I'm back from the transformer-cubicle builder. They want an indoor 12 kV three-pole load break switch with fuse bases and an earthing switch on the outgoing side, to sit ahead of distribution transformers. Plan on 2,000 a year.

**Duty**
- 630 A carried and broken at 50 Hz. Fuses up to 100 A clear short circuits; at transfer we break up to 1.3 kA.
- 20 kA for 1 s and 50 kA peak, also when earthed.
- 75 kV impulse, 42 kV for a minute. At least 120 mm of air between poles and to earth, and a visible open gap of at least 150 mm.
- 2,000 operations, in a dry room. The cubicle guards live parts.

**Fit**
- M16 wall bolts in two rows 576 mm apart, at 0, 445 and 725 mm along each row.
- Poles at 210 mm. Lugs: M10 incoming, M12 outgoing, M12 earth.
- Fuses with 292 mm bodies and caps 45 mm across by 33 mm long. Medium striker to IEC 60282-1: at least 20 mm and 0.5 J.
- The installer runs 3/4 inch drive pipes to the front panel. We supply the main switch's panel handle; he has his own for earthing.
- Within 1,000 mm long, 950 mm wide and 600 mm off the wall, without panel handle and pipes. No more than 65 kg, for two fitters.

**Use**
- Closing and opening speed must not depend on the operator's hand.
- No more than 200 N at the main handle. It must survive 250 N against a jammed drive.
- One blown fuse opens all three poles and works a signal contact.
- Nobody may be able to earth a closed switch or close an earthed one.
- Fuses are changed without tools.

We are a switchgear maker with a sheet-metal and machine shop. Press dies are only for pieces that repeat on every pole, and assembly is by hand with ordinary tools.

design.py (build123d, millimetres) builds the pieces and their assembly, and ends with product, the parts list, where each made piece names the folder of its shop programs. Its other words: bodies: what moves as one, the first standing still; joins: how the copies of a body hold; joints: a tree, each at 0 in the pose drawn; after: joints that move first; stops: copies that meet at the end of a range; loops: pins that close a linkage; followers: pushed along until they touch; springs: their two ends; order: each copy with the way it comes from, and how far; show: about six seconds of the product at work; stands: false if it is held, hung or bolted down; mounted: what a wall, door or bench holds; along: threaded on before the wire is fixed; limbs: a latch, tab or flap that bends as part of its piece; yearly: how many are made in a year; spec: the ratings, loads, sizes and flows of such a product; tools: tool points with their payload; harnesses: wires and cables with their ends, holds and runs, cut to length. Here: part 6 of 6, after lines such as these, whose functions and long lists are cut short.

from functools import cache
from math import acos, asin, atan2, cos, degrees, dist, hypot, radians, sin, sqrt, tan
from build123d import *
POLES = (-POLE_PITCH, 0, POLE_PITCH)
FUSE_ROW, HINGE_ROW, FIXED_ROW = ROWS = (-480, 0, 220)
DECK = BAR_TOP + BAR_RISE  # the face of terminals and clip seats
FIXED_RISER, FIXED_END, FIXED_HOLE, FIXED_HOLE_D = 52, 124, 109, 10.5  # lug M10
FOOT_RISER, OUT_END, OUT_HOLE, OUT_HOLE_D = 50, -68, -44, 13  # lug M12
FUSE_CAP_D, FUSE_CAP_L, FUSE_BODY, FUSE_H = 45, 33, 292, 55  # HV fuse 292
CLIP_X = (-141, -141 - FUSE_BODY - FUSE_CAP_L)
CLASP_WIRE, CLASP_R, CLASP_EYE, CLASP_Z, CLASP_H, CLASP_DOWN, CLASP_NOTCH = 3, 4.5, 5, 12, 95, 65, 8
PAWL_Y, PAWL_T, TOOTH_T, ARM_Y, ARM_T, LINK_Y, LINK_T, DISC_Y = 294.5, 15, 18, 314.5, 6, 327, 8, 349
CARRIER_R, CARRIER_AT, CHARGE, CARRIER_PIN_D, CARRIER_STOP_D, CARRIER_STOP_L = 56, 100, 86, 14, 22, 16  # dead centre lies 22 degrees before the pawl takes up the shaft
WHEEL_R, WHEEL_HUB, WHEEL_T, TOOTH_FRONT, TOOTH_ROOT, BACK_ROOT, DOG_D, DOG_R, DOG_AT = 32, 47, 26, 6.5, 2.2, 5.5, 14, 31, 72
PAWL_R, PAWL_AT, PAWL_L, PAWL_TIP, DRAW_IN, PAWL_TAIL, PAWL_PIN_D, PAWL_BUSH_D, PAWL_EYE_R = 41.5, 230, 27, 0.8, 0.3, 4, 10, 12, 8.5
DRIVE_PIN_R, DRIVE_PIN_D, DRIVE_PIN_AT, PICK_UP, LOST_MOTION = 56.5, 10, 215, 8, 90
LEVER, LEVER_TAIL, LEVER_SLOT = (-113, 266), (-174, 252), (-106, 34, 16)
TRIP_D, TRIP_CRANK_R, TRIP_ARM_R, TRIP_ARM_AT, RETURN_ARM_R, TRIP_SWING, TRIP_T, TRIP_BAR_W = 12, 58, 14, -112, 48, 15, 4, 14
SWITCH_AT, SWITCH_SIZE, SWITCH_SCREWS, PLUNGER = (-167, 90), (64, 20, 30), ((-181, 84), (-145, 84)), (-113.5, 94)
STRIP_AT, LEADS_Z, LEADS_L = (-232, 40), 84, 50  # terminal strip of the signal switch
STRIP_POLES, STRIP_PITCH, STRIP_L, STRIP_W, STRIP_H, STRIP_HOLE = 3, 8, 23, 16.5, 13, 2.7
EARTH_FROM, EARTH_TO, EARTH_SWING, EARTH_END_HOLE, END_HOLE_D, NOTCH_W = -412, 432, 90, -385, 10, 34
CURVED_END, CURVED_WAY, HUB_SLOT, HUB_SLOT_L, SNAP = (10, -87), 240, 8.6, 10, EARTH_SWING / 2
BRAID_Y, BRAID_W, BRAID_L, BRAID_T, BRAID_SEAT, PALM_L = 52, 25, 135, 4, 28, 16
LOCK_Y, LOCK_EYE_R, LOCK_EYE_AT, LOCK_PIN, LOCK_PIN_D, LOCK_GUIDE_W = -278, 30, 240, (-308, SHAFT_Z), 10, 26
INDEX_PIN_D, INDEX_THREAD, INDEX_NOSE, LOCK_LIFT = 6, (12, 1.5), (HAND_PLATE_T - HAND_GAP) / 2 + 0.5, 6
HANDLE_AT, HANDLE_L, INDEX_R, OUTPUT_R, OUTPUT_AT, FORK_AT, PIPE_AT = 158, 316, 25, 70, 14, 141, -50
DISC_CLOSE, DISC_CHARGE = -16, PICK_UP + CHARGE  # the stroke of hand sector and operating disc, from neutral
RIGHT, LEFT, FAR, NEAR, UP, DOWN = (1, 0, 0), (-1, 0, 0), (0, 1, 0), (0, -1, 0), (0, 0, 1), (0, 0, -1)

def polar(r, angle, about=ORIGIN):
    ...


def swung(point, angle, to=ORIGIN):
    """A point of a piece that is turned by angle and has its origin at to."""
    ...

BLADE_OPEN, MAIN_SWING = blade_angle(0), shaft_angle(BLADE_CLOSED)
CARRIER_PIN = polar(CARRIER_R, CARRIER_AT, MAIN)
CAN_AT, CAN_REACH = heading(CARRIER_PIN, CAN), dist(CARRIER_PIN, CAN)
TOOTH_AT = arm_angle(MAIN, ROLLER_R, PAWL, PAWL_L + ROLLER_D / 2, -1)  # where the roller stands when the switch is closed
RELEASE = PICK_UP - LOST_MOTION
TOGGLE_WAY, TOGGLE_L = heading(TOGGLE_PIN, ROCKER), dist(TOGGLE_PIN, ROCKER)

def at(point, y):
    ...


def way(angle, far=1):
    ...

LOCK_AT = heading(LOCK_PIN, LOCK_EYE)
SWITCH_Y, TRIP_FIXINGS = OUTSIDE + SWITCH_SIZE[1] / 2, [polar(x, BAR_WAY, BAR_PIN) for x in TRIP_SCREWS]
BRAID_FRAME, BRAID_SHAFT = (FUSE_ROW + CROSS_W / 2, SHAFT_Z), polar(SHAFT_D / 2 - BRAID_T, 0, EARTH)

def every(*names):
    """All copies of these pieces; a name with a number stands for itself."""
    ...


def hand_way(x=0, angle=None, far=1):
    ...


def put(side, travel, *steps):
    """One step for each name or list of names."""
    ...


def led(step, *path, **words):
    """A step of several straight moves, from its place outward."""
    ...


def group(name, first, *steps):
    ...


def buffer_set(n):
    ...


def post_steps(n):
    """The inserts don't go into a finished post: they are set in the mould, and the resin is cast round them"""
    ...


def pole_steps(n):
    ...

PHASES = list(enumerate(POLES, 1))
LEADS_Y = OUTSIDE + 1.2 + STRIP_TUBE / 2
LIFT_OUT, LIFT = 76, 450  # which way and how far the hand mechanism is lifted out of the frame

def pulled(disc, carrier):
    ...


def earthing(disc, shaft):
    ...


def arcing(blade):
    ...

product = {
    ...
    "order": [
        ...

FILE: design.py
        *put(FAR, 30, "Earth nut"),
        *put(RIGHT, 30, "Open stop"),
        *put(FAR, 25, "Buffer-1", "Buffer washer-1", *buffer_set(2)),
        *put(FAR, 55, "Stop bolt"),
        *put(NEAR, 25, "Stop washer-1", "Stop nut"),
        *put(DOWN, 40, "Spring bracket"),
        *put(UP, 30, "Anchor washer", "Anchor bolt"),
        *put(DOWN, 30, "Anchor nut"),
        *put(FAR, 75, "Spring axle"),
        *put(DOWN, 20, "Axle clip", "Opening spring"),
        # Earthing switch and interlock
        *group("near bearing", "Bearing plate-1", *put(FAR, 25, "Cam stop-1", *buffer_set(3))),
        *group("far bearing", "Bearing plate-2", *put(NEAR, 25, "Cam stop-2", *buffer_set(4))),
        *group(
            "earthing shaft",
            "Earthing shaft",
            *put(NEAR, 680, ["Stop cam", "Blade sleeve", "Link sector"], "Cam ring-1"),
            *put(FAR, 200, "Cam ring-2"),
            *put(FAR, 20, "Cam shoe"),
            *put(UP, 70, "Blade lug", "Earthing blade", "Pressure spacer"),
            *put(NEAR, 40, "Lug pin", "Lug bolt"),
            *put(NEAR, 50, "Pressure washer", "Pressure spring", "Pressure bolt"),
            *put(FAR, 20, "Lug washer", "Lug nut", "Pressure nut"),
            *put(NEAR, 200, "@near bearing"),
            *put(FAR, 200, "@far bearing"),
        ),
        *put(UP, 120, "@earthing shaft"),
        *put(FAR, 55, ["Bearing bolt-1", "Guide bolt"]),
        *put(NEAR, 55, ["Bearing bolt-2", "Bearing bolt-3"]),
        *put(NEAR, 50, "Guide dowel", "Interlock guide", ["Bearing washer-1", "Bearing washer-4"], ["Bearing nut-1", "Bearing nut-4"]),
        *put(FAR, 25, ["Bearing washer-2", "Bearing washer-3"], ["Bearing nut-2", "Bearing nut-3"]),
        *put(NEAR, 50, "Toggle rocker"),
        *group("toggle rod", "Toggle rod", *put(way(TOGGLE_WAY), 130, "Toggle seat-1", "Toggle spring", "Toggle seat-2")),
        led("@toggle rod", way(TOGGLE_WAY + 180, 50), (0, 0, -60)),
        *put(way(TOGGLE_WAY), 25, "Toggle nut"),
        *put(DOWN, 30, "Toggle spacer"),
        *put(NEAR, 55, "Toggle pin"),
        *put(DOWN, 20, "Toggle clip"),
        *put(RIGHT, 22, "Braid palm", "Braid washer", "Braid bolt"),
        *put(LEFT, 20, "Braid nut"),
        *put(RIGHT, 40, "Interlock pin"),
        led("Interlock eye", way(LOCK_EYE_AT, 38.3), (0, -50, 0)),
        *put(way(LOCK_EYE_AT - 180), 20, "Eye nut"),
        *group("interlock rod", "Interlock rod", *put(way(LOCK_AT + 180), 30, "Clevis nut-1", "Clevis-1"), *put(way(LOCK_AT), 30, "Clevis nut-2", "Clevis-2")),
        led("@interlock rod", (0, 0, -20), (0, -50, 0)),
        *put(NEAR, 30, "Clevis pin"),
        *put(way(135), 20, "Clevis clip"),
        # Trip rod
        *put(FAR, 20, "Trip stud", ["Signal switch", "Signal plunger"]),
        *put(FAR, 40, "Switch screw", ["Strip housing", "Strip tubes", "Strip screws"], "Strip fixing screw"),
        *group("return screw", "Return screw", *put(FAR, 40, "Return nut")),
        *put(NEAR, 40, "@return screw"),
        *put(FAR, 35, "Return lock nut-1"),
        *put(NEAR, 25, ["Stud nut", "Switch nut"]),
        *put(FAR, 30, "Trip bar"),
        *group("trip rod", "Trip rod", *put(FAR, 20, "Trip lever", ["Trip pin", "Return pin"])),
        *put(UP, 60, "Trip crank"),
        *put(FAR, 560, "@trip rod"),
        *put(UP, 40, "Trip crank pin", "Trip rod clip"),
        *group("trip nose", "Trip nose", *put(FAR, 20, "Lift pin")),
        *put(FAR, 30, "@trip nose", "Trip washer", "Trip screw", "Return lock nut-2"),
        *put(UP, 20, "Bar clip", "Return spring", "Return clip"),
        # Spring drive; the blocking bar goes over the earthing shaft with the carrier
        *put(FAR, 40, "Carrier stop", "Carrier stop bolt"),
        *put(NEAR, 15, "Carrier stop washer", "Carrier stop nut"),
        *group("pawl roller", "Pawl roller", *put(FAR, 15, "Roller bush")),
        *group("catch wheel", "Catch wheel", *put(way(TOOTH_AT + MAIN_SWING), 20, "@pawl roller"), *put(FAR, 20, "Roller pin")),
        *group("pawl", "Pawl", *put(FAR, 20, "Pawl bush")),
        *group("outer cheek", "Outer cheek", *put(FAR, 20, "Carrier pin")),
        *group(
            "carrier",
            "Inner cheek",
            *put(NEAR, 20, "Carrier boss"),
            *put(FAR, 40, ["Carrier spacer", "Spring seat"], "@outer cheek", "Carrier bush-2"),
            *put(NEAR, 20, "Carrier bush-1"),
            *put(way(DOG_AT + 120), 90, "@catch wheel"),
            *put(way(200), 50, "@pawl", "Blocking bar", *every("Pawl shim")),
            *put(NEAR, 50, "Pawl pin"),
            *put(way(PAWL_AT), 20, "Pawl clip", "Pawl spring"),
        ),
        *put(FAR, 170, "Circlip-2", "@carrier", "Circlip-3"),
        *put(way(LOCK_EYE_AT - 90), 100, "Wheel pin"),
        *put(FAR, 30, "Can bracket", "Bracket bolt"),
        *put(NEAR, 20, "Bracket nut"),
        *group("operating crank", "Operating crank", *put(NEAR, 25, "Crank stud")),
        *group(
            "operating disc",
            "Operating hub",
            *put(NEAR, 20, "Operating arm", "Drive pin"),
            *put(FAR, 25, "Index disc-1", "@operating crank", ["Disc bolt-1", "Disc bolt-2"]),
            *put(NEAR, 12, ["Disc nut-1", "Disc nut-2"]),
        ),
        *put(FAR, 140, "@operating disc", "Circlip-1"),
        *group("tension screw", "Tension screw", *put(way(CAN_AT + 180), 20, "Spring plate")),
        *group("spring can", "Spring can", *put(way(CAN_AT), 30, "Can plug")),
        *group("arched link", "Arched link", *put(way(CAN_AT), 200, "Guide sleeve", "@tension screw", "Closing spring", "Inner spring", "Sleeve floor", "@spring can")),
        led("@arched link", (0, 13, 0), (0, 0, 120), turn={"at": at(CARRIER_PIN, LINK_Y), "axis": NEAR, "angle": 25}),
        *put(UP, 30, "Carrier clip", "Trunnion washer"),
        *put(NEAR, 65, "Inner trunnion"),
        *put(FAR, 50, "Outer trunnion"),
        *put(way(CAN_AT), 50, "Tension nut-1", "Tension nut-2"),
        # Crank of the earthing switch
        *group("earthing crank", "Earthing hub", *put(FAR, 25, "Index disc-2", "Crank plate", ["Disc bolt-3", "Disc bolt-4"]), *put(NEAR, 20, ["Disc nut-3", "Disc nut-4"])),
        *put(FAR, 50, "@earthing crank"),
        *put(UP, 50, "Hub pin"),
        *group("earthing link", "Link stud", *put(NEAR, 20, "Curved link-1"), *put(FAR, 20, "Curved link-2")),
        *put(RIGHT, 50, "@earthing link"),
        *put(UP, 30, "Link spacer"),
        *put(NEAR, 40, "Nose pin"),
        *put(UP, 20, "Nose clip"),
        # Posts and contacts
        *[step for n in range(1, 10) for step in post_steps(n)],
        *put(DOWN, 30, "Post washer", "Post bolt"),
        *put(UP, 40, ["Fixed contact", "Hinge contact", "Terminal foot"], ["Contact washer", "Side washer"], ["Contact screw", "Foot bolt", "Side bolt"], ["Edge guard", "Hinge guard"]),
        *put(LEFT, 22, "Blade guide", "Guide screw"),
        *put(RIGHT, 20, "Guide washer", "Guide nut"),
        *[step for n, _ in PHASES for step in (*group(f"catch {n}", f"Arc catch-{n}", *put(LEFT, 15, f"Catch screw-{n}")), *put(UP, 70, f"@catch {n}"))],
        *put(UP, 60, "Hinge fork"),
        *put(RIGHT, 30, "Fork bolt"),
        *put(LEFT, 20, "Fork washer", "Fork nut"),
        *put(UP, 70, "Outgoing terminal", "Earth contact"),
        *put(RIGHT, 30, "Lap bolt"),
        *put(LEFT, 15, "Lap washer", "Lap nut"),
        *[led(f"Striker lever-{n}", (6, 0, 0), (0, 0, -100), (-150, 0, 0), turn={"at": (LEVER[0] + 1, y, DECK), "axis": UP, "angle": 90}) for n, y in PHASES],
        *put(LEFT, 70, "Lever bracket"),
        *put(UP, 110, "Fuse clip"),
        *[step for k, side in enumerate((LEFT, RIGHT)) for step in put(side, 30, every("Fuse stop")[k::2])],
        *put(UP, 110, "Clip bolt"),
        *[led(name, (0, 0, -drop), (-90, 0, 0), aside=dict.fromkeys(every("Striker lever"), (0, 0, -15))) for name, drop in (("Clip lock washer", 13), ("Clip nut", 11))],
        *put(NEAR, 60, "Lever pin"),
        *[led(copy, (-30, 0, 0), (0, 0, 17), (0, -45, 0), (0, 0, 350)) for copy in every("Trip link")],
        *put(NEAR, 30, "Link pin"),
        *put(DOWN, 20, "Lever clip", "Link clip"),
        *[step for n, _ in PHASES for step in pole_steps(n)],
        *put(UP, 110, "Clasp"),
        # Hand mechanism
        *group("hand lever", "Handle hub", *put(hand_way(0, HANDLE_AT), 100, "Handle shank", "Handle grip")),

        *group(
            "hand links",
            "Hand link-1",
            *put(hand_way(-1), 30, "Hand link pin"),
            *put(hand_way(1), 30, "@hand lever", "Hand sector", "Hand link-2", every("Hand spacer")[1::2]),
            *put(hand_way(-1), 30, every("Hand spacer")[::2]),
            *put(DOWN, 20, "Hand link clip"),
        ),
        *group("pipe fork", "Pipe fork", *put(hand_way(0, FORK_AT), 20, "Pipe stud")),
        *group(
            "hand mechanism",
            "Front housing",
            *put(hand_way(0, 180), 70, "Flange bolt"),
            *put(hand_way(0, 0), 70, every("Setting nut")[:4], every("Setting nut")[4:], "Rear housing", "Flange nut"),
            led("@hand links", hand_way(0, 180, 45), (0, 0, -1), hand_way(0, 180, 235)),
            *put(hand_way(0, FORK_AT), 40, "@pipe fork"),
            *put(hand_way(-1), 60, ["Pivot bolt", "Pipe fork bolt"]),
            *put(hand_way(1), 30, "Pivot nut", ["Lock barrel", "Lock plunger"]),
        ),
        *put(way(LIFT_OUT), LIFT, "@hand mechanism"),
    ],
    "show": [
        {"move": {"hand mechanism": LIFT, "clasp 3": -CLASP_DOWN, **earthing(0, 0)}, "seconds": 0.7},
        {"move": {**earthing(SNAP + 5, SNAP + 5), "lock pin": LOCK_LIFT, "pipe fork": OUTPUT_AT - FORK_AT}, "seconds": 0.6},
        {"move": earthing(SNAP + 5, EARTH_SWING), "seconds": 0.15},
        {"move": pulled(0, 0), "seconds": 0.3},
        {"move": pulled(PICK_UP, 0), "seconds": 0.2},
        {"move": pulled(DISC_CHARGE, CHARGE), "seconds": 0.9},
        {"move": pulled(CHARGE + RELEASE, CHARGE), "seconds": 0.6},
        {"move": pulled(DISC_CLOSE, DISC_CLOSE - RELEASE), "seconds": 0.2, "steady": True},
        {"move": pulled(DISC_CLOSE, MAIN_SWING), "seconds": 0.05, "steady": True},
        {"move": {**pulled(DISC_CLOSE, 0), "main shaft": MAIN_SWING}, "seconds": 0.3},
        {"move": pulled(0, 0), "seconds": 0.7},
        {"move": {"trip rod": TRIP_SWING}, "seconds": 0.3},
        *[{"move": arcing(blade), "seconds": 0.08, "steady": True} for blade in range(5, 55, 5)],
        {"move": dict.fromkeys(arcing(0), 0), "seconds": 0.3},
        {"move": {"trip rod": 0, **earthing(SNAP, EARTH_SWING)}, "seconds": 0.2},
        {"move": earthing(-5, SNAP - 5), "seconds": 0.6},
        {"move": earthing(-5, 0), "seconds": 0.15},
    ],
    # Circuits. Main: 12 kV, 630 A; fixed contact, blades (arc tube in parallel), hinge fork, hinge contact, fuse, outgoing terminal; all are bolted bars.
    # Earth: outgoing terminal, earthing blades, shaft, braid, frame, earth bolt M12.
    # Signal: the fuse-blown switch, 250 V 5 A, has three leads to the terminal strip, where the cubicle's wiring begins.
    "harnesses": [
        {
            "name": "Earth braid",
            "after": "Braid nut-1",
            "ends": {
                end: {"on": palm, "by": "weld", "at": at(swung((BRAID_T / 2, -PALM_L), 0, bolt), BRAID_Y), "out": DOWN, "row": FAR, "pitch": 2.4}
                for end, palm, bolt in (("frame", "Braid palm-1", BRAID_FRAME), ("shaft", "Braid palm-2", BRAID_SHAFT))
            },
            "runs": [{"via": ["frame", BRAID_L, "shaft"], "cover": "bonded"}],
            "wires": [["PE", f"frame.{k}", f"shaft.{k}", "10 mm2 PTFE flex silver"] for k in range(1, 11)],
        },
        {
            "name": "Signal leads",
            "after": "Strip fixing screw-1",
            "ends": {
                "switch": {"on": "Signal switch-1", "by": "lead", "at": (SWITCH_AT[0] - SWITCH_SIZE[0] / 2, SWITCH_Y, LEADS_Z), "out": LEFT, "row": DOWN, "pitch": 3},
                "strip": {"on": "Strip tubes-1", "by": "ferrule", "at": at(polar(STRIP_W / 2, 90, STRIP_AT), LEADS_Y), "out": UP, "row": RIGHT, "pitch": STRIP_PITCH},
            },
            "runs": [{"via": ["switch", LEADS_L, "strip"], "cover": "sleeve"}],
            "wires": [[net, f"switch.{k}", f"strip.{k}", f"1 mm2 {colour}", 5] for k, (net, colour) in enumerate((("COM", "black"), ("NC", "grey"), ("NO", "brown")), 1)],
        },
    ],
    "stands": False,
    "mounted": ["Near rail-1", "Far rail-1"],
    "spec": {
        "size": [904, 856, 538],
        "grams": 59000,
        "volts": 12000,
        "amps": 630,  # of the switch; the fuse that is fitted sets a lower limit
        "hz": 50,
        "ka": 20,
        "bil_kv": 75,
        "watts_lost": 180,
        "cooling": "AN",
        "ip": "IP00",
        "mates": [
            ["Fuse clip-1", "HV clips 292", (sum(CLIP_X) / 2, POLES[0], DECK + FUSE_H), RIGHT],
            ["Fixed contact-1", "lug M10", (FIXED_ROW + FIXED_HOLE, POLES[0], DECK), UP],
            ["Outgoing terminal-1", "lug M12", (FUSE_ROW + OUT_HOLE, POLES[0], DECK), UP],
        ],
        "swap": {"pull": UP, "release": "clasp 1", "live": False, "tools": False},
        "work": [{"drive": "hand lever", "by": "arm", "out": "hand sector", "travel": DISC_CHARGE - DISC_CLOSE, "newtons": 65000}],  # what charges the closing springs
        "loads": [{"joint": "hand lever", "newtons": 250}],
    },
}
